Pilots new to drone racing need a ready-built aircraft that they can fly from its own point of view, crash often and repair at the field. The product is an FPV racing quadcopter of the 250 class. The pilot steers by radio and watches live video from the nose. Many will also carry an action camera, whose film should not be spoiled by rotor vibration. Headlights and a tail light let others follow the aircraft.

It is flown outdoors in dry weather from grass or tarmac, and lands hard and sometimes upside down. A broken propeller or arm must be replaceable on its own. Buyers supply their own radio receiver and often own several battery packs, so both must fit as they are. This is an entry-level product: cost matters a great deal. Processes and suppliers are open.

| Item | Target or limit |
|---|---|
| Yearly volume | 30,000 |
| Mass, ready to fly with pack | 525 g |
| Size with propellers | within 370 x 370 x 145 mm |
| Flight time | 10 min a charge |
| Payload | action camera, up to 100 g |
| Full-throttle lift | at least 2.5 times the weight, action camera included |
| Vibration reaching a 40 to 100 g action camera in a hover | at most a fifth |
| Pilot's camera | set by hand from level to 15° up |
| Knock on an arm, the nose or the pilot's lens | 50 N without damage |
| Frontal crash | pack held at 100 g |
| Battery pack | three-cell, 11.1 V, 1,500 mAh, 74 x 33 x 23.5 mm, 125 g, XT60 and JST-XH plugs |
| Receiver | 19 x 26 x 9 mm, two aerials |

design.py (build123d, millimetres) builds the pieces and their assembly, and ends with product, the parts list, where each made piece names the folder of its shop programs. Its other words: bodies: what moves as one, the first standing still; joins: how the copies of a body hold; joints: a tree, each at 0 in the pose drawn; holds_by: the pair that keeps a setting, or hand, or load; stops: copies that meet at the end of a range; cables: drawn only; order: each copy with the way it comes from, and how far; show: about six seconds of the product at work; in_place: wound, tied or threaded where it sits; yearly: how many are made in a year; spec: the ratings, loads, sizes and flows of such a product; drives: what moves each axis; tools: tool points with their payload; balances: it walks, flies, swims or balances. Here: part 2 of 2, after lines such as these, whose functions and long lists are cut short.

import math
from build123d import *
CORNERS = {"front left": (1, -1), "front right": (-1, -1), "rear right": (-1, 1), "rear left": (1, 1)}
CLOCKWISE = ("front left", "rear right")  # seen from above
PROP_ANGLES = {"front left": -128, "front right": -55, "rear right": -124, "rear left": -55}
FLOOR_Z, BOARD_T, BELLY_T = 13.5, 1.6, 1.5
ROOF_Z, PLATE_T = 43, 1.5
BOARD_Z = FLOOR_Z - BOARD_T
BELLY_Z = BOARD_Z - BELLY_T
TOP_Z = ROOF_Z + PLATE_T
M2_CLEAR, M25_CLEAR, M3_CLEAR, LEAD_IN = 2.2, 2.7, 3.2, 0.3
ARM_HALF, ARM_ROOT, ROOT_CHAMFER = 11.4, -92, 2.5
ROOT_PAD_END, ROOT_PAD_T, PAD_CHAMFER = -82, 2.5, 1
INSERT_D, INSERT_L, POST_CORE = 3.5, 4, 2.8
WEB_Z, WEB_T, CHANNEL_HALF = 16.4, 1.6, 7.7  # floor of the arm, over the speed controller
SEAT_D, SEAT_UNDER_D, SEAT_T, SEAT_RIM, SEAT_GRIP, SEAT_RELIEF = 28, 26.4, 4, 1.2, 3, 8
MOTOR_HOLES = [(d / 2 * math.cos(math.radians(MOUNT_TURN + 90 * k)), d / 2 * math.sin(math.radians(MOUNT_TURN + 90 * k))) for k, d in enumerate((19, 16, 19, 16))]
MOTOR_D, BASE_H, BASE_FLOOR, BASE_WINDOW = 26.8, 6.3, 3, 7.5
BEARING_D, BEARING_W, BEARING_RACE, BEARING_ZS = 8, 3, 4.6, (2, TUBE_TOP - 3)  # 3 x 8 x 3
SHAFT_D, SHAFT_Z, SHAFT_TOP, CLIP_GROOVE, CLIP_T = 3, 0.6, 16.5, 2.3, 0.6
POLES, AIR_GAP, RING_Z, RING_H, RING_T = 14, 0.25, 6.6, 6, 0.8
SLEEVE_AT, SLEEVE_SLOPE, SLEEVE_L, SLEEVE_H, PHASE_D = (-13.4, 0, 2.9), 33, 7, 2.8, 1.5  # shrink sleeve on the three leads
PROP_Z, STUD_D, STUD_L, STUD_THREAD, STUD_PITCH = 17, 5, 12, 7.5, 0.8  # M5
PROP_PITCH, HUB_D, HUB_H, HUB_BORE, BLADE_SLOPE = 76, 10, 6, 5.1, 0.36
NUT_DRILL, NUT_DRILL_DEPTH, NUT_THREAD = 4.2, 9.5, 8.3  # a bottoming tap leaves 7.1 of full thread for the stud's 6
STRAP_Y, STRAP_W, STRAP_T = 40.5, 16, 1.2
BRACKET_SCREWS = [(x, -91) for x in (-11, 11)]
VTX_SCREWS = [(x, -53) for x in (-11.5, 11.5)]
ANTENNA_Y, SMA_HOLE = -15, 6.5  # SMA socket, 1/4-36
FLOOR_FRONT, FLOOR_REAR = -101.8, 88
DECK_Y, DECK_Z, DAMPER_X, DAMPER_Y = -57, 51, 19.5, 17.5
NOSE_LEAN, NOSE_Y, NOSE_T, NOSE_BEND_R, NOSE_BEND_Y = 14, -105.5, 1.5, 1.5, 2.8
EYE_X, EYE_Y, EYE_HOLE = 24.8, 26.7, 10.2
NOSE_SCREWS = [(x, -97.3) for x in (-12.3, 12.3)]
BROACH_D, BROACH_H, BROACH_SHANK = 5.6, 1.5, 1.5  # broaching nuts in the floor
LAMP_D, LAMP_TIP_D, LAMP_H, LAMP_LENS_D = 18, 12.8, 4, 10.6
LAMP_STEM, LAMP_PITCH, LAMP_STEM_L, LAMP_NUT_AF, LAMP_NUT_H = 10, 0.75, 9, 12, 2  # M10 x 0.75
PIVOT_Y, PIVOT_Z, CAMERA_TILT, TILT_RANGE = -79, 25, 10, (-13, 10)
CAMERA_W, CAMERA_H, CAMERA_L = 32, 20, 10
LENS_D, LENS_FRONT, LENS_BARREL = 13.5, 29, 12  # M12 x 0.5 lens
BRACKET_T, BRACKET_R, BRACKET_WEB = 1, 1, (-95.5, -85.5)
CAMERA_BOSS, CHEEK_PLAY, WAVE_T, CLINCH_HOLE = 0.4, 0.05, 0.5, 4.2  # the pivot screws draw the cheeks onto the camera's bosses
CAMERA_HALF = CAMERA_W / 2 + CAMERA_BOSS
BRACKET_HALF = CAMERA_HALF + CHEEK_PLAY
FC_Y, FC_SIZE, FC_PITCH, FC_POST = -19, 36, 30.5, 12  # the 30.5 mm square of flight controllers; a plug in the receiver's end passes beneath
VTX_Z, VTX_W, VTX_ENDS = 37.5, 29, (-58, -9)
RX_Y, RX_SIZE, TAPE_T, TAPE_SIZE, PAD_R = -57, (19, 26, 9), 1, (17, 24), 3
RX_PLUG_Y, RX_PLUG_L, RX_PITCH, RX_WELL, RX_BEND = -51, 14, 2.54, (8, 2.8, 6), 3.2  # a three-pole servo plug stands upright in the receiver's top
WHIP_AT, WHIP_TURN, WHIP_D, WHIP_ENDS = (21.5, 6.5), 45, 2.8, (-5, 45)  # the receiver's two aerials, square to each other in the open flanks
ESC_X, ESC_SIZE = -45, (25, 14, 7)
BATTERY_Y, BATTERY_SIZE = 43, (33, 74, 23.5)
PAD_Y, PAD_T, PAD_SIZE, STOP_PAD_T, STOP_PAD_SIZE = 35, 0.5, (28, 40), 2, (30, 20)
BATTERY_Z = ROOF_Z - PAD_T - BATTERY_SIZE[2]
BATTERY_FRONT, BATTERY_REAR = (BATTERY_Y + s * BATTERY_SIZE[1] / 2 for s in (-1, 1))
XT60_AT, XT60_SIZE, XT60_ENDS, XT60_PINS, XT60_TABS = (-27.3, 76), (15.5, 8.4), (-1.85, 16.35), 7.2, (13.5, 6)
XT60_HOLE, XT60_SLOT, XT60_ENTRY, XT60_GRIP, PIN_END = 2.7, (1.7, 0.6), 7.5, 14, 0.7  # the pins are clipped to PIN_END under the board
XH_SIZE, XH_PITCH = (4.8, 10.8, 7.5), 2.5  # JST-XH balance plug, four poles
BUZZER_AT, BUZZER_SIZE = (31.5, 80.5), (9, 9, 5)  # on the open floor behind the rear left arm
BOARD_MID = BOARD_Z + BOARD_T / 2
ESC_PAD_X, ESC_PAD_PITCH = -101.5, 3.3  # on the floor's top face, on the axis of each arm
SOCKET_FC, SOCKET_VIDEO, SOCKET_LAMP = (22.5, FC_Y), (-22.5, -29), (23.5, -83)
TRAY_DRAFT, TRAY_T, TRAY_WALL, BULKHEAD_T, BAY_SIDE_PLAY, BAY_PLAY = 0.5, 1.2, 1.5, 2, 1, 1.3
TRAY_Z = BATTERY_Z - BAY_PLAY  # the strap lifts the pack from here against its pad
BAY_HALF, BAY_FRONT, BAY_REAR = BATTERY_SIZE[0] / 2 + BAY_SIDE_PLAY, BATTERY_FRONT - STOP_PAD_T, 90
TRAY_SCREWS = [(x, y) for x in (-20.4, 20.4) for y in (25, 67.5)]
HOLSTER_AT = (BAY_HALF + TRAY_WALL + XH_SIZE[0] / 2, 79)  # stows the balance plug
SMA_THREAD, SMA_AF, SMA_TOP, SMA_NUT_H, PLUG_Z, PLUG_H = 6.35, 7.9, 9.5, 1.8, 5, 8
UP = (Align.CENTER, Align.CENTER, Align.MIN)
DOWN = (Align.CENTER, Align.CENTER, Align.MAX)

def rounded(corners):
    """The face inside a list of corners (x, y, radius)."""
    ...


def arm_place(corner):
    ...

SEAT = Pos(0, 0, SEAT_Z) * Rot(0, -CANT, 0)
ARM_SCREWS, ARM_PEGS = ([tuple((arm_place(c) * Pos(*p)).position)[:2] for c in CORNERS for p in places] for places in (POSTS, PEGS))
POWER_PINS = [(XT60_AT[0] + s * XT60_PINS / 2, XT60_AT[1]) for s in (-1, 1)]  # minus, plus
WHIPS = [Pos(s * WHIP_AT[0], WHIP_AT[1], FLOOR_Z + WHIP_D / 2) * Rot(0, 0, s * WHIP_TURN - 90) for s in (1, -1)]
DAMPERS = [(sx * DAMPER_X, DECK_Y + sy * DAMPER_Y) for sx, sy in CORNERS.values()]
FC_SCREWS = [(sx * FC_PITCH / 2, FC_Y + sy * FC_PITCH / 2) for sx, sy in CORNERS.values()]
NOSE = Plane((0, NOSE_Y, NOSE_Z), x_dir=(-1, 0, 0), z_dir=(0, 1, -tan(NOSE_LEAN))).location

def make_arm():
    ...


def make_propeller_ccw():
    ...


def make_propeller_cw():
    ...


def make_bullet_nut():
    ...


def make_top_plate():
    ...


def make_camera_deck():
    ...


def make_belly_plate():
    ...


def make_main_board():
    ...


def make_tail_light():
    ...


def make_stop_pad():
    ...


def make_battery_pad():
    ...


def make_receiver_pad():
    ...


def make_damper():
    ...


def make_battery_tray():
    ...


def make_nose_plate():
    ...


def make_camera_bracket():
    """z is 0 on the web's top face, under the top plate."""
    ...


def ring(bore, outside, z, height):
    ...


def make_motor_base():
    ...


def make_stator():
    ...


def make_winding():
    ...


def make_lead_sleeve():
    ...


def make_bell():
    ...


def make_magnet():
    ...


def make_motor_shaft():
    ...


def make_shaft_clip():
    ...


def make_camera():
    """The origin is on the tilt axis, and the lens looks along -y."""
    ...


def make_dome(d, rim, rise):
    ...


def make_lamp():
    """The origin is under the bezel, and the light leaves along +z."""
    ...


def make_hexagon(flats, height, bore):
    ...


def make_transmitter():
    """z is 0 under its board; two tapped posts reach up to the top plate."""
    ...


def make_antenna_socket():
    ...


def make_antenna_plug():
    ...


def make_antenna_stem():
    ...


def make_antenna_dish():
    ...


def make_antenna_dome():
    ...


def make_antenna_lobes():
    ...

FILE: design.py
def make_flight_controller():
    with BuildPart() as fc:
        with BuildSketch():
            RectangleRounded(FC_SIZE, FC_SIZE, 2.5)
            with GridLocations(FC_PITCH, FC_PITCH, 2, 2):
                Circle(M3_CLEAR / 2, mode=Mode.SUBTRACT)
        extrude(amount=BOARD_T)
        for x, y, size in ((0, 3, (7, 7, 1.4)), (0, -6, (4, 4, 1)), (-15.5, 0, (5, 8, 4)),  # processor, gyroscope and accelerometer, USB socket
                           (15.5, 0, (5, 9, 3)), (0, -15.5, (10, 5, 3)), (0, 15.5, (6, 5, 3))):  # sockets for outputs, receiver and telemetry
            with Locations((x, y, BOARD_T)):
                Box(*size, align=UP)
    return fc.part


def make_block(size, edge):
    with BuildPart() as block:
        Box(*size, align=UP)
        fillet(block.edges(), edge)
    return block.part


def make_receiver():
    with BuildPart() as receiver:
        add(make_block(RX_SIZE, 1))
        with Locations((0, RX_PLUG_Y - RX_Y, RX_SIZE[2])):  # socket of the servo plug
            Box(*RX_WELL, align=DOWN, mode=Mode.SUBTRACT)
    return receiver.part


def make_speed_controller():
    length, width, height = ESC_SIZE
    with BuildPart() as esc:
        Box(length, width, height - 0.7, align=DOWN)
        fillet(esc.edges(), 1.2)
        with Locations((0, 0, -height)), GridLocations(7.5, 0, 3, 1):  # transistors under the sleeve
            Box(5.5, width - 2.6, 1, align=UP)
    return esc.part


def make_strap():
    width = BATTERY_SIZE[0]
    top = TOP_Z - BATTERY_Z
    with BuildPart() as strap:
        with BuildSketch(Plane.XZ):
            with Locations((0, top / 2)):
                RectangleRounded(width + 2 * STRAP_T, top + 2 * STRAP_T, STRAP_T)
                Rectangle(width, top, mode=Mode.SUBTRACT)
        extrude(amount=STRAP_W / 2, both=True)
    return strap.part


def xt60_section(inset):
    """XT60, lying flat: the corners at the minus pole are cut off, which keys the plug."""
    w, h, key, middle = XT60_SIZE[0] / 2 - inset, XT60_SIZE[1] / 2 - inset, 2.5 - inset / 2, XT60_SIZE[1] / 2
    return rounded([(x, middle + z, 0) for x, z in ((w, h), (key - w, h), (-w, h - key), (-w, key - h), (key - w, -h), (w, -h))])


def make_power_socket():
    """The origin is on the board between its pins, and its mouth looks along +y."""
    back, mouth = XT60_ENDS
    with BuildPart() as socket:
        with BuildSketch(Plane.XZ.offset(-mouth)):
            add(xt60_section(0))
        extrude(amount=mouth - back)
        with BuildSketch(Plane.XZ.offset(-mouth)):
            add(xt60_section(0.8))
            with Locations((0, XT60_SIZE[1] / 2)), GridLocations(XT60_PINS, 0, 2, 1):
                Circle(1.75, mode=Mode.SUBTRACT)
        extrude(amount=XT60_ENTRY, mode=Mode.SUBTRACT)
        with BuildSketch(Plane.XY.offset(XT60_SIZE[1] / 2)):
            with GridLocations(XT60_PINS, 0, 2, 1):
                Circle(XT60_HOLE / 2 - 0.1)
            with Locations((0, XT60_TABS[1])), GridLocations(XT60_TABS[0], 0, 2, 1):
                Rectangle(0.4, 1.2)
        extrude(amount=-XT60_SIZE[1] / 2 - BOARD_T - PIN_END)
    return socket.part


def make_battery_plug():
    """XT60H, with its sheath over the solder cups, and grooves for finger and thumb."""
    mouth = XT60_ENDS[1]
    with BuildPart() as plug:
        with BuildSketch(Plane.XZ.offset(-mouth)):
            add(xt60_section(0))
        extrude(amount=-XT60_GRIP)
        with Locations((0, mouth + XT60_GRIP / 2, XT60_SIZE[1] / 2)), GridLocations(XT60_SIZE[0], 2, 2, 5):
            Box(0.8, 1, XT60_SIZE[1], mode=Mode.SUBTRACT)
        with BuildSketch(Plane.XZ.offset(-mouth)):
            add(xt60_section(0.85))
            with Locations((0, XT60_SIZE[1] / 2)), GridLocations(XT60_PINS, 0, 2, 1):
                Circle(1.75, mode=Mode.SUBTRACT)
        extrude(amount=XT60_ENTRY - 0.2)
    return plug.part


def make_whip():
    """A coaxial whip in its tube, along x."""
    with BuildPart() as whip:
        with BuildSketch(Plane.YZ.offset(WHIP_ENDS[0])):
            Circle(WHIP_D / 2)
        extrude(amount=WHIP_ENDS[1] - WHIP_ENDS[0])
        fillet(whip.edges().filter_by(GeomType.CIRCLE).sort_by(Axis.X)[-1], 1)
    return whip.part


# ---------------------------------------------------------------- bought: fasteners
def make_screw(d, length, head_d, head_h, key, button=False):
    with BuildPart() as screw:
        with BuildSketch(Plane.XZ):
            head = [(head_d / 2, 0.2, 0), (head_d * 0.4, head_h * 0.85, head_d * 0.3), (key * 0.6, head_h, 0)] if button else [(head_d / 2, head_h, 0.25)]
            add(rounded([(0, -length, 0), (d * 0.38, -length, 0), (d / 2, d * 0.12 - length, 0), (d / 2, 0, 0), (head_d / 2, 0, 0), *head, (0, head_h, 0)]))
        revolve()
        with BuildSketch(Plane.XY.offset(head_h)):
            RegularPolygon(key / 2, 6, major_radius=False)
        extrude(amount=-head_h * 0.55, mode=Mode.SUBTRACT)
    return screw.part


def make_tapping_screw(d, length, head_d, head_h):
    with BuildPart() as screw:
        with BuildSketch(Plane.XZ):
            add(rounded([(0, -length, 0), (0.2, -length, 0), (d / 2, 0.8 * d - length, 0), (d / 2, 0, 0), (head_d / 2, 0, 0), (head_d / 2, head_h, head_h / 2), (0, head_h, 0)]))
        revolve()
        with Locations((0, 0, head_h)), PolarLocations(0, 2, angular_range=180):  # cross recess
            Box(d, 0.5, head_h * 0.6, align=DOWN, mode=Mode.SUBTRACT)
    return screw.part


def make_captive_nut(size, d, height, shank):
    """A nut or standoff, with a shank that is pressed into the sheet or board under z = 0."""
    with BuildPart() as nut:
        add(ring(size, d, 0, height))
        add(ring(size, CLINCH_HOLE, -shank, shank))
    return nut.part


# ---------------------------------------------------------------- places
FLIP = Rot(180, 0, 0)
ARMS = [arm_place(c) for c in CORNERS]
MOTORS = [place * SEAT for place in ARMS]
SLEEVE = SEAT * Pos(SLEEVE_AT) * Rot(0, -SLEEVE_SLOPE, 0)
ROTORS = [place * SEAT * Rot(0, 0, PROP_ANGLES[c] - place.orientation.Z) for c, place in zip(CORNERS, ARMS)]
ROTORS_CW = [place for c, place in zip(CORNERS, ROTORS) if c in CLOCKWISE]
ROTORS_CCW = [place for c, place in zip(CORNERS, ROTORS) if c not in CLOCKWISE]
CAMERA = Pos(0, PIVOT_Y, PIVOT_Z) * Rot(-CAMERA_TILT, 0, 0)
PIVOTS = [CAMERA * Rot(0, s * 90, 0) for s in (1, -1)]
LAMPS = [NOSE * Pos(x, EYE_Y) * FLIP for x in (-EYE_X, EYE_X)]
ANTENNA = Pos(0, ANTENNA_Y, TOP_Z)
FC_Z = FLOOR_Z + FC_POST
STOP_PAD = Pos(0, BAY_FRONT, TRAY_Z) * Rot(TRAY_DRAFT, 0, 0) * Pos(0, 0, BAY_PLAY + BATTERY_SIZE[2] / 2) * Rot(-90, 0, 0)

if __name__ == "__main__":
    arm, base, stator, winding, bell, magnet = make_arm(), make_motor_base(), make_stator(), make_winding(), make_bell(), make_magnet()
    shaft, clip, nut, damper = make_motor_shaft(), make_shaft_clip(), make_bullet_nut(), make_damper()
    rotor_ring = ring(MOTOR_D - 2 * RING_T, MOTOR_D, RING_Z, RING_H)
    outer_ring, inner_ring = ring(BEARING_RACE + 0.2, BEARING_D, 0, BEARING_W), ring(SHAFT_D, BEARING_RACE, 0, BEARING_W)
    propeller_cw, propeller_ccw, esc = make_propeller_cw(), make_propeller_ccw(), make_speed_controller()
    lamp, lamp_lens, lamp_nut = make_lamp(), make_dome(LAMP_LENS_D, 1, 1.8), make_hexagon(LAMP_NUT_AF, LAMP_NUT_H, LAMP_STEM)
    nose_screw, roof_screw, floor_screw = (make_screw(2.5, length, 4.5, 2.5, 2) for length in (5, 6, 8))
    button_screw, post_screw = make_screw(2.5, 5, 4.7, 1.4, 1.5, True), make_screw(3, 6, 5.7, 1.65, 2, True)
    motor_screw, pivot_screw = make_screw(3, 6, 5.5, 3, 2.5), make_screw(2, 6, 3.8, 2, 1.5)
    insert, post = ring(2.5, INSERT_D, -INSERT_L, INSERT_L), make_captive_nut(3, BROACH_D, FC_POST, BROACH_SHANK)
    wave_washer, tray_screw, whip = ring(M2_CLEAR, 5, 0, WAVE_T), make_tapping_screw(2.2, 9.5, 4.2, 1.8), make_whip()
    clinch_nut, broaching_nut, sleeve = make_captive_nut(2.5, 6.3, 1.5, 0.9), make_captive_nut(2.5, BROACH_D, BROACH_H, BROACH_SHANK), make_lead_sleeve()
    assembly = Compound(children=[
        Pos(0, 0, BOARD_Z) * make_main_board(),  # Main board-1
        Pos(0, 0, BELLY_Z) * make_belly_plate(),  # Belly plate-1
        Pos(0, 0, ROOF_Z) * make_top_plate(),  # Top plate-1
        Pos(0, DECK_Y, DECK_Z) * make_camera_deck(),  # Camera deck-1
        *[Pos(x, y, TOP_Z) * damper for x, y in DAMPERS],  # Damper
        *[place * arm for place in ARMS],  # Arm
        *[Pos(x, y, ROOF_Z) * insert for x, y in ARM_SCREWS],  # Insert
        *[Pos(x, y, FLOOR_Z) * FLIP * insert for x, y in ARM_SCREWS],  # Insert
        *[Pos(x, y, TOP_Z) * roof_screw for x, y in ARM_SCREWS],  # Roof screw
        *[Pos(x, y, BELLY_Z) * FLIP * floor_screw for x, y in ARM_SCREWS],  # Floor screw
        *[Pos(x, y, BOARD_Z - NOSE_T) * FLIP * nose_screw for x, y in NOSE_SCREWS],  # Nose screw
        *[Pos(x, y, TOP_Z) * button_screw for x, y in BRACKET_SCREWS + VTX_SCREWS],  # Button screw
        *[place * base for place in MOTORS],  # Motor base
        *[place * stator for place in MOTORS],  # Stator
        *[place * winding for place in MOTORS],  # Winding
        *[place * SLEEVE * sleeve for place in ARMS],  # Lead sleeve
        *[place * Pos(0, 0, z) * outer_ring for place in MOTORS for z in BEARING_ZS],  # Bearing outer ring
        *[place * Pos(0, 0, z) * inner_ring for place in ROTORS for z in BEARING_ZS],  # Bearing inner ring
        *[place * shaft for place in ROTORS],  # Motor shaft
        *[place * clip for place in ROTORS],  # Shaft clip
        *[place * rotor_ring for place in ROTORS],  # Rotor ring
        *[place * Rot(0, 0, k * 360 / POLES) * magnet for place in ROTORS for k in range(POLES)],  # Magnet
        *[place * bell for place in ROTORS_CW],  # Bell CW
        *[place * bell for place in ROTORS_CCW],  # Bell CCW
        *[place * Pos(x, y, -SEAT_GRIP) * FLIP * motor_screw for place in MOTORS for x, y in MOTOR_HOLES],  # Motor screw
        *[place * Pos(0, 0, PROP_Z) * propeller_cw for place in ROTORS_CW],  # Propeller CW
        *[place * Pos(0, 0, PROP_Z) * propeller_ccw for place in ROTORS_CCW],  # Propeller CCW
        *[place * Pos(0, 0, PROP_Z + HUB_H) * nut for place in ROTORS_CW],  # Bullet nut CW
        *[place * Pos(0, 0, PROP_Z + HUB_H) * nut for place in ROTORS_CCW],  # Bullet nut CCW
        *[place * Pos(ESC_X, 0, WEB_Z) * esc for place in ARMS],  # Speed controller
        NOSE * make_nose_plate(),  # Nose plate-1
        *[place * lamp for place in LAMPS],  # Headlight
        *[place * Pos(0, 0, LAMP_H - 1.5) * lamp_lens for place in LAMPS],  # Headlight lens
        *[place * Pos(0, 0, -NOSE_T - LAMP_NUT_H) * lamp_nut for place in LAMPS],  # Headlight nut
        Pos(0, 0, ROOF_Z) * make_camera_bracket(),  # Camera bracket-1
        *[Pos(x, y, ROOF_Z - BRACKET_T) * FLIP * clinch_nut for x, y in BRACKET_SCREWS],  # Clinch nut
        *[Pos(x, y, FLOOR_Z) * broaching_nut for x, y in NOSE_SCREWS],  # Broaching nut
        CAMERA * make_camera(),  # Camera-1
        CAMERA * Pos(0, 1.5 - LENS_FRONT) * Rot(90, 0, 0) * make_dome(8.2, 0.3, 0.9),  # Camera lens-1
        *[place * Pos(0, 0, BRACKET_HALF + BRACKET_T) * wave_washer for place in PIVOTS],  # Wave washer
        *[place * Pos(0, 0, BRACKET_HALF + BRACKET_T + WAVE_T) * pivot_screw for place in PIVOTS],  # Pivot screw
        Pos(0, 0, VTX_Z) * make_transmitter(),  # Video transmitter-1
        ANTENNA * make_antenna_socket(),  # Antenna socket-1
        ANTENNA * make_hexagon(SMA_AF, SMA_NUT_H, SMA_THREAD),  # Socket nut-1
        ANTENNA * make_antenna_plug(),  # Antenna plug-1
        ANTENNA * make_antenna_stem(),  # Antenna stem-1
        ANTENNA * make_antenna_dish(),  # Antenna dish-1
        ANTENNA * make_antenna_dome(),  # Antenna dome-1
        ANTENNA * make_antenna_lobes(),  # Antenna lobes-1
        Pos(0, FC_Y, FC_Z) * make_flight_controller(),  # Flight controller-1
        *[Pos(x, y, FLOOR_Z) * post for x, y in FC_SCREWS],  # Controller post
        *[Pos(x, y, FC_Z + BOARD_T) * post_screw for x, y in FC_SCREWS],  # Post screw
        Pos(0, RX_Y, FLOOR_Z) * make_receiver_pad(),  # Receiver pad-1
        Pos(0, RX_Y, FLOOR_Z + TAPE_T) * make_receiver(),  # Receiver-1
        *[place * whip for place in WHIPS],  # Receiver whip
        Pos(0, FLOOR_REAR, BOARD_MID) * Rot(-90, 0, 0) * make_tail_light(),  # Tail light-1
        make_battery_tray(),  # Battery tray-1
        *[Pos(x, y, BELLY_Z) * FLIP * tray_screw for x, y in TRAY_SCREWS],  # Tray screw
        STOP_PAD * make_stop_pad(),  # Stop pad-1
        Pos(0, PAD_Y, ROOF_Z - PAD_T) * make_battery_pad(),  # Battery pad-1
        Pos(0, BATTERY_Y, BATTERY_Z) * make_block(BATTERY_SIZE, 2),  # Battery-1
        Pos(0, STRAP_Y, BATTERY_Z) * make_strap(),  # Battery strap-1
        Pos(*XT60_AT, FLOOR_Z) * make_power_socket(),  # Power socket-1
        Pos(*BUZZER_AT, FLOOR_Z) * make_block(BUZZER_SIZE, 0.5),  # Buzzer-1
        Pos(*XT60_AT, FLOOR_Z) * make_battery_plug(),  # Battery plug-1
        Pos(*HOLSTER_AT, TRAY_Z) * make_block(XH_SIZE, 0.3),  # Balance plug-1
    ])

# ---------------------------------------------------------------- product
MOTOR = "brushless outrunner motor 2204, 2300 KV, 12 A, M5 stud"
HEADLIGHT = "LED lamp 18 mm, 12 V 3 W, white, with driver, M10 x 0.75 stem"
VTX = "video transmitter 5.8 GHz 600 mW, 32 channels, with overlay and low-voltage warning, 7 to 16 V 3.5 W"
AERIAL = "cloverleaf antenna 5.8 GHz, 50 ohm, SMA"
CAM = "FPV camera 1000 TVL, 12 V 1 W, M12 lens"
PACK = "lithium polymer battery 3S, 11.1 V, 1500 mAh, 25C, 50C for 10 s, with XT60 and balance leads"
COLOURS = {"red": "#e0382c", "black": "black", "white": "#e8e8e8", "yellow": "#e8c820", "grey": "#808084"}


def thread(male, d, pitch, start, end):
    return {"male": male, "d": d, "pitch": pitch, "from": list(start), "to": list(end)}


def unit(name, material, finish, grams, *threads):
    return {"bought": name, "material": material, "finish": finish, "grams": grams, **({"threads": list(threads)} if threads else {})}


def copies(piece, *numbers):
    return [f"{piece}-{n}" for n in numbers]


def span(piece, first, last):
    return copies(piece, *range(first, last + 1))


def handed(piece, n):
    """The copy of a left- or right-handed piece on rotor n."""
    return f"{piece} {'CW' if list(CORNERS)[n - 1] in CLOCKWISE else 'CCW'}-{(n + 1) // 2}"


def stator_parts(n):
    return [f"Motor base-{n}", f"Stator-{n}", f"Winding-{n}", f"Lead sleeve-{n}", *span("Bearing outer ring", 2 * n - 1, 2 * n)]


def rotor_parts(n):
    return [handed("Bell", n), f"Rotor ring-{n}", f"Motor shaft-{n}", f"Shaft clip-{n}", *span("Bearing inner ring", 2 * n - 1, 2 * n), *span("Magnet", POLES * (n - 1) + 1, POLES * n)]


def point(place, *at):
    return [round(v, 3) for v in (place * Pos(*at)).position]


def way(place, *along):
    return [round(v, 5) for v in (place * Pos(*along)).position - place.position]


def lead(d, colour, *stations, place=Location()):
    """A cable on the frame through stations (point, direction), given in the coordinates of place."""
    return {"d": d, "finish": f"{COLOURS[colour]} rubber", "through": [["frame", point(place, *at), way(place, *along)] for at, along in stations]}


def cores(middle, *colours):
    """The cores of a ribbon, side by side at 1 mm."""
    return [(middle + k - (len(colours) - 1) / 2, colour) for k, colour in enumerate(colours)]


def arm_leads(place):
    """Three phases to the motor; plus, signal and minus from the board. The signal wire rides on the other two through the root's gate."""
    esc_out, esc_in = ESC_X + ESC_SIZE[0] / 2, ESC_X - ESC_SIZE[0] / 2
    slope, inward = way(SLEEVE, 1, 0, 0), (-1, 0, 0)
    phases = [lead(PHASE_D, "black", ((esc_out, 2 * y, 12), (1, 0, 0)), (point(SLEEVE, -SLEEVE_L, y, 0), slope), (point(SLEEVE, 0, y, 0), slope),
                   (point(SEAT, -10, y, BASE_FLOOR + 1.3), (1, 0, 0.15)), place=place) for y in (-1.9, 0, 1.9)]
    supply = [lead(d, colour, ((esc_in, 2.6 * k, FLOOR_Z + 1.3), inward), ((ROOT_PAD_END - 3, k, FLOOR_Z + high), inward), ((ARM_ROOT, k, FLOOR_Z + high), inward),
                   ((ESC_PAD_X, ESC_PAD_PITCH * k, FLOOR_Z + d / 2), inward), place=place)
              for k, d, high, colour in ((-1, 1.8, 1, "red"), (0, 1.2, 2.3, "white"), (1, 1.8, 1, "black"))]
    return phases + supply


def lamp_leads(place):
    x, y = math.copysign(SOCKET_LAMP[0], place.position.X), SOCKET_LAMP[1]
    return [lead(1.2, colour, (point(place, -0.8 * k, 0, -2), way(place, 0, 0, -1)), (point(place, -0.8 * k, 0, -LAMP_STEM_L - 1), way(place, 0, 0, -1)),
                 ((x + 0.625 * k, y, 26), BELOW), ((x + 0.625 * k, y, FLOOR_Z), BELOW))
            for k, colour in ((-1, "red"), (1, "black"))]


def battery_lead(colour, pin, start, *loop):
    """From the pack's rear end, up in a loop, down behind the tail and forward into the plug."""
    ways = (0.15, 0.35, 1), (-0.8, 1, 0), (-0.1, 0.2, -1), BELOW
    return lead(3.4, colour, ((start, BATTERY_REAR, LEAD_Z), (0, 1, 0)), *zip(loop, ways),
                ((pin[0], pin[1] + XT60_ENDS[1] + XT60_GRIP, FLOOR_Z + XT60_SIZE[1] / 2), (0, -1, 0)))


def balance_lead(k, colour):
    """One of four wires, k pitches from the plug's middle."""
    x, y = HOLSTER_AT[0], HOLSTER_AT[1] + k * XH_PITCH
    return lead(1.2, colour, ((8 - 1.3 * k, BATTERY_REAR, LEAD_Z), (0, 1, 0)), ((14, BATTERY_REAR + 8 + 1.3 * k, LEAD_Z + 2), (1, 0, 0.1)),
                ((x, y + 3, LEAD_Z + 1 - 1.3 * k), (0, -1, -0.7)), ((x, y, TRAY_Z + XH_SIZE[2]), BELOW))


def whip_lead(place):
    """Coaxial, from the receiver under the flight controller and the tray's floor."""
    side, aft, low = math.copysign(1, place.position.X), (0, 1, 0), FLOOR_Z + WHIP_D / 2
    return lead(1.1, "grey", ((6 * side, RX_Y + RX_SIZE[1] / 2, 18), aft), ((6 * side, FC_Y + 5, 18), aft), ((6 * side, 3, low), aft), ((12.5 * side, 12.3, low), (side, 0, 0)),
                (point(place, WHIP_ENDS[0], 0, 0), way(place, 1, 0, 0)))


def receiver_lead(k, colour):
    """Up through the servo plug, over in a bow under the transmitter, and down into the flight controller's front socket."""
    x, seat, aft = k * RX_PITCH, FLOOR_Z + TAPE_T + RX_SIZE[2] - RX_WELL[2], (0, 1, 0)
    top = seat + RX_PLUG_L
    return lead(CORE_D, colour, ((x, RX_PLUG_Y, seat), ABOVE), ((x, RX_PLUG_Y, top), ABOVE), ((x, RX_PLUG_Y + RX_BEND, top + RX_BEND), aft),
                ((x, RX_PLUG_Y + 2 * RX_BEND, top), BELOW), ((k, FC_Y - FC_SIZE / 2, FC_PLUG_Z), aft))


def put(names, side, travel=25):
    return {"put": names, "from": side, "travel": travel}


def arm_group(n, place):
    axis = way(place, 0, 0, 1)
    return {"group": f"arm {n}", "steps": [
        {"put": [f"Arm-{n}"]},
        put(span("Insert", 2 * n - 1, 2 * n), ABOVE), put(span("Insert", 2 * n + 7, 2 * n + 8), BELOW),
        put(stator_parts(n) + rotor_parts(n), axis),
        put(span("Motor screw", 4 * n - 3, 4 * n), [-v for v in axis], 30),
        put([f"Speed controller-{n}"], BELOW)]}


NUMBERS = range(1, len(CORNERS) + 1)
STUD = thread(True, STUD_D, STUD_PITCH, (0, 0, PROP_Z + STUD_L - STUD_THREAD), (0, 0, PROP_Z + STUD_L))
NUT = thread(False, STUD_D, STUD_PITCH, (0, 0, 0), (0, 0, NUT_THREAD))
SMA_PITCH, CORE_D, FC_PLUG_Z, LEAD_Z = 0.706, 0.9, FC_Z + BOARD_T + 1.5, BATTERY_Z + 15
BLACK_STEEL = {"finish": "blackened steel"}
CARBON, GLASS = "carbon-fibre laminate, 3K twill", "glass-epoxy laminate, black, unclad"
LAMINATE = "phenolic laminate"
ABOVE, BELOW = [0, 0, 1], [0, 0, -1]

product = {
    "name": "FPV racing quadcopter, 250 class",
    "yearly": 30000,
    "pieces": {
        "Arm": {"folder": "arm", "material": "PA6-GF30", "finish": "#2a2a2c plastic"},
        "Top plate": {"folder": "top_plate", "material": LAMINATE, "finish": "#303034 plastic"},
        "Camera deck": {"folder": "camera_deck", "material": LAMINATE, "finish": "#303034 plastic"},
        "Belly plate": {"folder": "belly_plate", "material": LAMINATE, "finish": "black plastic"},
        "Main board": {"folder": "main_board", "material": "FR4", "finish": "black plastic"},
        "Tail light": {"folder": "tail_light", "material": "FR4", "finish": "black plastic"},
        "Nose plate": {"folder": "nose_plate", "material": "aluminium 5052-H32", "finish": "#e01e3c anodised"},
        "Camera bracket": {"folder": "camera_bracket", "material": "aluminium 5052-H32", "finish": "black anodised"},
        "Damper": {"folder": "damper", "material": "silicone", "finish": "#ee3f35 rubber"},
        "Propeller CW": {"folder": "propeller_cw", "material": "PA6-GF30", "finish": "#2e2e32 plastic"},
        "Propeller CCW": {"folder": "propeller_ccw", "material": "PA6-GF30", "finish": "#2e2e32 plastic"},
        "Bullet nut CW": {"folder": "bullet_nut_cw", "material": "aluminium 6061-T6", "finish": "black anodised", "threads": [{**NUT, "left": True}]},  # left-hand thread
        "Bullet nut CCW": {"folder": "bullet_nut_ccw", "material": "aluminium 6061-T6", "finish": "black anodised", "threads": [NUT]},
        "Battery tray": {"folder": "battery_tray", "material": "ABS", "finish": "black plastic"},
        "Stop pad": {"folder": "stop_pad", "material": "foam", "finish": "black foam"},
        "Battery pad": {"folder": "battery_pad", "material": "foam", "finish": "black foam"},
        "Receiver pad": {"folder": "receiver_pad", "material": "foam", "finish": "black foam"},
        "Motor base": unit(MOTOR, "aluminium 7075", "black anodised", 4, *[thread(False, 3, 0.5, (x, y, 0), (x, y, BASE_FLOOR)) for x, y in MOTOR_HOLES]),
        "Stator": unit(MOTOR, "electrical steel", "steel", 4.8),
        "Winding": unit(MOTOR, "copper", "copper", 3.8),
        "Lead sleeve": unit(MOTOR, "polyolefin", "black plastic", 0.05),
        "Bearing outer ring": unit(MOTOR, "bearing steel", "steel", 0.4),
        "Bearing inner ring": unit(MOTOR, "bearing steel", "steel", 0.2),
        "Motor shaft": unit(MOTOR, "stainless steel", "steel", 0.9),
        "Shaft clip": unit(MOTOR, "spring steel", "blackened steel", 0.05),
        "Rotor ring": unit(MOTOR, "steel", "#3a3634 paint", 3.1),
        "Magnet": unit(MOTOR, "neodymium", "nickel", 0.22),
        "Bell CW": unit(MOTOR, "aluminium 7075", "black anodised", 3.2, {**STUD, "left": True}),
        "Bell CCW": unit(MOTOR, "aluminium 7075", "black anodised", 3.2, STUD),
        "Speed controller": unit("brushless multirotor speed controller 12 A, 15 A for 10 s, 2S to 4S, in a shrink sleeve", "circuit board", "black plastic", 9),
        "Flight controller": unit("flight controller CC3D, 36 x 36, 5 V 0.4 W", "circuit board", "white plastic", 8),
        "Receiver": unit("radio receiver 2.4 GHz, 6 channels, 5 V 0.2 W, upright pins", "ABS", "black plastic", 7),
        "Receiver whip": unit("2.4 GHz whip of 31 mm in a tube 2.8 x 50, on 100 mm of 1.13 coax with U.FL plug", "nylon", "black plastic", 0.6),
        "Video transmitter": unit(VTX, "circuit board", "black plastic", 16, *[thread(False, 2.5, 0.45, (x, y, ROOF_Z - VTX_Z), (x, y, 0)) for x, y in VTX_SCREWS]),
        "Antenna socket": unit(VTX, "brass", "gold", 3, thread(True, SMA_THREAD, SMA_PITCH, (0, 0, -PLATE_T), (0, 0, SMA_TOP))),
        "Socket nut": unit("thin panel nut 1/4-36, hexagon 7.9, 1.8 thick, brass", "brass", "gold", 0.4, thread(False, SMA_THREAD, SMA_PITCH, (0, 0, 0), (0, 0, SMA_NUT_H))),
        "Antenna plug": unit(AERIAL, "brass", "gold", 2.5, thread(False, SMA_THREAD, SMA_PITCH, (0, 0, PLUG_Z), (0, 0, SMA_TOP))),
        "Antenna stem": unit(AERIAL, "coaxial cable", "white plastic", 2.5),
        "Antenna dish": unit(AERIAL, "ABS", "white plastic", 1.7),
        "Antenna dome": unit(AERIAL, "ABS", "white plastic", 1.6),
        "Antenna lobes": unit(AERIAL, "copper", "copper", 0.9),
        "Camera": unit(CAM, "ABS", "black plastic", 13, *[thread(False, 2, 0.4, (s * CAMERA_HALF, 0, 0), (s * (CAMERA_W / 2 - 5), 0, 0)) for s in (-1, 1)]),
        "Camera lens": unit(CAM, "glass", "#1c2238 plastic", 0.1),
        "Headlight": unit(HEADLIGHT, "aluminium", "black anodised", 4.5, thread(True, LAMP_STEM, LAMP_PITCH, (0, 0, 0), (0, 0, -LAMP_STEM_L))),
        "Headlight lens": unit(HEADLIGHT, "acrylic", "#e6e04a plastic", 0.5),
        "Headlight nut": unit("thin panel nut M10x0.75, hexagon 12, 2 thick, brass", "brass", "nickel", 0.9, thread(False, LAMP_STEM, LAMP_PITCH, (0, 0, 0), (0, 0, LAMP_NUT_H))),
        "Battery": unit(PACK, "lithium polymer", "dark grey plastic", 121),
        "Battery plug": unit("XT60H female connector with sheath, 60 A", "nylon", "yellow plastic", 4),
        "Balance plug": unit("JST-XH connector housing, 4 poles", "nylon", "white plastic", 0.4),
        "Power socket": unit("XT60PW right-angle male connector, 60 A", "nylon", "yellow plastic", 4),
        "Buzzer": unit("surface-mounted buzzer 9 x 9 x 5, 5 V 30 mA, with driver", "nylon", "black plastic", 1),
        "Battery strap": unit("hook-and-loop strap 16 x 200", "fabric", "black fabric", 2.5),
        "Controller post": unit("broaching standoff M3 x 12 for circuit boards, knurled shank, hole 4.2", "steel", "zinc steel", 1.7, thread(False, 3, 0.5, (0, 0, -BROACH_SHANK), (0, 0, FC_POST))),
        "Roof screw": {"bought": "ISO4762 M2.5x6", **BLACK_STEEL},
        "Floor screw": {"bought": "ISO4762 M2.5x8", **BLACK_STEEL},
        "Nose screw": {"bought": "ISO4762 M2.5x5", **BLACK_STEEL},
        "Button screw": {"bought": "ISO7380 M2.5x5", **BLACK_STEEL},
        "Motor screw": {"bought": "ISO4762 M3x6", **BLACK_STEEL},
        "Post screw": {"bought": "ISO7380 M3x6", **BLACK_STEEL},
        "Tray screw": {"bought": "TAPPING 2.2x9.5", **BLACK_STEEL},
        "Pivot screw": {"bought": "ISO4762 M2x6", **BLACK_STEEL},  # bought with a dry nylon locking patch
        "Insert": {"bought": "INSERT M2.5x4"},
        "Clinch nut": {"bought": "CLINCH M2.5"},
        "Broaching nut": unit("broaching nut M2.5 for circuit boards, knurled shank, hole 4.2", "steel", "zinc steel", 0.3, thread(False, 2.5, 0.45, (0, 0, -BROACH_SHANK), (0, 0, BROACH_H))),
        "Wave washer": {"bought": "DIN137 M2"},  # bought captive on its pivot screw
    },
    "bodies": {
        "frame": ["Main board-1"],
        **{f"{corner} rotor": [*rotor_parts(n), handed("Propeller", n), handed("Bullet nut", n)] for n, corner in zip(NUMBERS, CORNERS)},
        "camera": ["Camera-1", "Camera lens-1", *span("Pivot screw", 1, 2), *span("Wave washer", 1, 2)],
    },

    "joins": [
        *[[f"Insert-{8 * level + 2 * n - k}", f"Arm-{n}", "press"] for level in (0, 1) for n in NUMBERS for k in (0, 1)],  # knurled and heat-set
        *[[f"Clinch nut-{n}", "Camera bracket-1", "press"] for n in (1, 2)],
        *[[copy, "Main board-1", "press"] for copy in span("Broaching nut", 1, 2) + span("Controller post", 1, 4)],  # the knurl, 4.7 across, cuts into the hole; drawn at the hole's size
        *[[f"Damper-{n}", plate, "snap"] for n in NUMBERS for plate in ("Top plate-1", "Camera deck-1")],
        *[[f"Speed controller-{n}", f"Arm-{n}", "glue"] for n in NUMBERS],  # double-sided tape
        *[[f"Headlight lens-{n}", f"Headlight-{n}", "glue"] for n in (1, 2)], ["Camera lens-1", "Camera-1", "glue"],  # they come fixed in the bought units
        ["Battery pad-1", "Top plate-1", "glue"], ["Stop pad-1", "Battery tray-1", "glue"], ["Receiver pad-1", "Main board-1", "glue"], ["Receiver-1", "Receiver pad-1", "glue"],  # the pads are self-adhesive
        ["Power socket-1", "Main board-1", "solder"], ["Buzzer-1", "Main board-1", "solder"], ["Tail light-1", "Main board-1", "solder"],
        ["Battery plug-1", "Power socket-1", "press"],  # plugged by hand, and held by its sprung pins
        ["Balance plug-1", "Battery tray-1", "press"],  # stowed by hand
        *[[f"Receiver whip-{n}", "Battery tray-1", "press"] for n in (1, 2)],
        ["Battery strap-1", "Battery-1", "tie"], ["Battery strap-1", "Top plate-1", "tie"],  # drawn tight and closed by hook and loop
    ],
    "joints": [
        *[{"name": corner, "type": "hinge", "on": "frame", "moves": f"{corner} rotor", "at": point(place, 0, 0, 0), "axis": way(place, 0, 0, -1 if corner in CLOCKWISE else 1)}
          for corner, place in zip(CORNERS, MOTORS)],
        {"name": "camera tilt", "type": "hinge", "on": "frame", "moves": "camera", "at": [0, PIVOT_Y, PIVOT_Z], "axis": [-1, 0, 0], "range": list(TILT_RANGE),
         "holds_by": ["Camera-1", "Camera bracket-1"]},
    ],
    "stops": [{"joint": "camera tilt", "at": end, "between": ["Camera-1", "Nose plate-1"]} for end in TILT_RANGE],
    # 2300 rpm/V is 0.00415 N m/A: 0.05 N m at the controllers' 12 A, and 25,500 rpm at 11.1 V
    "drives": [{"joint": corner, "by": [f"Stator-{n}", f"Rotor ring-{n}"], "rated": 0.04, "peak": 0.05, "speed": 153000, "brake": False} for n, corner in zip(NUMBERS, CORNERS)],
    "tools": [{"on": "Camera deck-1", "at": [0, DECK_Y, DECK_Z + PLATE_T], "payload_kg": 0.1}],
    "balances": True,
    # Pack rail: 11.1 V (12.6 full); 8 A in a hover and 49 A in bursts, from a pack of 37 A lasting and 75 A for 10 s; 14 AWG leads, XT60, three 20 A fuses side by side, the main board's planes.
    #   The pilot stops the rotors by disarming, and the flight controller does so when the radio link is lost; pulling the plug then isolates the aircraft.
    #   The pack has no protection board, and the speed controllers no cut-off, since either would stop a rotor in the air: the fuses open on a short circuit,
    #   the overlay shows the pack's voltage and flashes under 10.5 V, a voltage detector on the board sounds its buzzer under the same voltage, and the charger watches each cell through the balance lead.
    #   Each motor: its own 12 A speed controller, with three phase wires; its 20 AWG wires are soldered flat on the board's pads. No brake, and no encoder.
    # 5 V rail: the board's regulator, 0.15 A with the buzzer; the six-way ribbon takes it to the flight controller, and brings the four throttle signals back to the board.
    #   The receiver has its 5 V and gives its signal by the lead to the flight controller; gyroscope and accelerometer are on that board.
    # Video rail: the pack through a 1 A fuse and the board's LC filter, 0.4 A, to the transmitter.
    # Light rail: the pack through the slide switch's transistor and a 1 A fuse, 0.57 A, to the headlights' two sockets and, by the board's tongues, the tail light.
    "cables": [
        battery_lead("black", POWER_PINS[0], -10.5, (-8.5, 90.5, 47), (-15, 100.5, 58.5), (-26.5, 114, 46), (-28.5, 117, 30)),
        battery_lead("red", POWER_PINS[1], -14, (-12.5, 99, 46), (-18, 112, 59), (-28.5, 122, 45.5), (-27, 123, 31)),
        *[balance_lead(k, colour) for k, colour in cores(0, "black", "black", "black", "red")],
        *[whip_lead(place) for place in WHIPS],
        *[cable for place in ARMS for cable in arm_leads(place)],
        *[cable for place in LAMPS for cable in lamp_leads(place)],
        *[lead(CORE_D, colour, ((FC_SIZE / 2, y, FC_PLUG_Z), (1, 0, 0)), ((SOCKET_FC[0], y, FC_Z - 1.5), BELOW), ((SOCKET_FC[0], y, FLOOR_Z), BELOW))
          for y, colour in cores(FC_Y, "white", "white", "black", "red", "white", "white")],
        *[receiver_lead(k, colour) for k, colour in cores(0, "black", "red", "white")],
        *[lead(CORE_D, colour, ((-13.5, y, VTX_Z - 1.5), (-1, 0, 0)), ((SOCKET_VIDEO[0], y, VTX_Z - 10), BELOW), ((SOCKET_VIDEO[0], y, FLOOR_Z), BELOW))
          for y, colour in cores(SOCKET_VIDEO[1], "black", "red")],
        *[{"d": CORE_D, "finish": f"{COLOURS[colour]} rubber",
           "through": [["camera", point(CAMERA, x, CAMERA_L / 2 - 2, 5), way(CAMERA, 0, 1, 0)], ["frame", [x + 1, PIVOT_Y + 11, PIVOT_Z + 2.5], [0.3, 1, 0]],
                       ["frame", [5 + x, VTX_ENDS[0] + 0.5, VTX_Z - 1.5], [0, 1, 0]]]}
          for x, colour in cores(0, "black", "red", "yellow")],
    ],
    # The machine screws in metal and the panel nuts go on with medium thread locker.
    # The pivot screws go in dry and hold by their nylon patch, which leaves the camera's ABS case unharmed.
    "order": [
        {"put": ["Main board-1"]},
        put(span("Broaching nut", 1, 2) + span("Controller post", 1, 4), ABOVE), put(["Power socket-1"], ABOVE), put(["Buzzer-1"], ABOVE), put(["Tail light-1"], [0, 1, 0]),
        put(["Belly plate-1"], BELOW),
        *[arm_group(n, place) for n, place in zip(NUMBERS, MOTORS)],
        # each arm's pegs line up board and belly plate; its three wires are then soldered from above, in the open body
        *[step for n in NUMBERS for step in (put([f"@arm {n}"], ABOVE, 50), put(span("Floor screw", 2 * n - 1, 2 * n), BELOW))],
        put(["Receiver pad-1"], ABOVE, 40), put(["Receiver-1"], ABOVE, 40),
        {"group": "tray", "steps": [{"put": ["Battery tray-1"]}, put(["Stop pad-1"], [0, 1, 0], 90), put(span("Receiver whip", 1, 2), BELOW)]},
        put(["@tray"], ABOVE, 40), put(span("Tray screw", 1, 4), BELOW),
        put(["Flight controller-1"], ABOVE, 40), put(span("Post screw", 1, 4), ABOVE, 40),
        *[{"group": f"pivot {n}", "steps": [{"put": [f"Pivot screw-{n}"]}, put([f"Wave washer-{n}"], [-side, 0, 0])]} for n, side in ((1, 1), (2, -1))],
        {"group": "camera", "steps": [
            {"put": ["Camera bracket-1"]}, put(span("Clinch nut", 1, 2), BELOW),
            put(["Camera-1", "Camera lens-1"], BELOW, 40), put(["@pivot 1"], [1, 0, 0]), put(["@pivot 2"], [-1, 0, 0])]},
        {"group": "roof", "steps": [
            {"put": ["Top plate-1"]}, put(["Battery pad-1"], BELOW),
            put(["Video transmitter-1", "Antenna socket-1"], BELOW), put(span("Button screw", 3, 4), ABOVE), put(["Socket nut-1"], ABOVE),
            put(["@camera"], BELOW), put(span("Button screw", 1, 2), ABOVE),
            put(span("Damper", 1, 4), ABOVE)]},
        put(["@roof"], ABOVE, 50), put(span("Roof screw", 1, 8), ABOVE), put(["Camera deck-1"], ABOVE),
        {"group": "nose", "steps": [
            {"put": ["Nose plate-1"]},
            *[put([f"Headlight-{n}", f"Headlight lens-{n}"], way(NOSE, 0, 0, -1)) for n in (1, 2)], put(span("Headlight nut", 1, 2), way(NOSE, 0, 0, 1))]},
        put(["@nose"], [0, -1, 0], 40),
        put(span("Nose screw", 1, 2), BELOW),
        put([f"Antenna {part}-1" for part in ("plug", "stem", "dish", "dome", "lobes")], ABOVE),
        put(["Battery-1"], [0, 1, 0], 95), {"put": ["Battery strap-1"], "in_place": "threaded"}, put(["Balance plug-1"], ABOVE), put(["Battery plug-1"], [0, 1, 0]),
        *[put([handed(piece, n)], way(place, 0, 0, 1)) for n, place in zip(NUMBERS, MOTORS) for piece in ("Propeller", "Bullet nut")],
    ],
    "show": [
        {"light": True, "move": {"camera tilt": TILT_RANGE[0]}, "seconds": 0.8},
        {"move": {"camera tilt": TILT_RANGE[1]}, "seconds": 0.8},
        {"move": {corner: 360 for corner in CORNERS}, "seconds": 1.2},  # armed: the rotors idle
        {"move": {corner: 2520 for corner in CORNERS}, "seconds": 2, "steady": True},  # hover
        {"move": {corner: 4320 if corner in CLOCKWISE else 3600 for corner in CORNERS}, "seconds": 1.2, "steady": True},  # yaw: one diagonal runs faster
    ],
    "spec": {"grams": 525, "volts": 11.1, "run_hours": 0.17, "loads": [
        *[{"on": f"Arm-{n}", "newtons": 5, "way": ABOVE, "at": point(place, 0, 0, 0)} for n, place in zip(NUMBERS, MOTORS)],
        {"on": "Arm-1", "newtons": 50, "way": [0, 1, 0], "at": point(MOTORS[0], 0, -SEAT_D / 2, -1)},  # a knock on a front arm
        {"on": "Battery tray-1", "newtons": 120, "way": [0, -1, 0], "at": [0, BAY_FRONT, BATTERY_Z + BATTERY_SIZE[2] / 2]},  # the pack, in a crash of 100 g
        {"on": "Camera-1", "newtons": 50, "way": way(CAMERA, 0, 1, 0), "at": point(CAMERA, 0, -LENS_FRONT, 0)},  # a knock on the lens
        {"on": "Nose plate-1", "newtons": 50, "way": [0, 1, 0], "at": point(NOSE, EYE_X + LAMP_D / 2, EYE_Y, 0)}]},  # and on the nose, beside a headlight
}
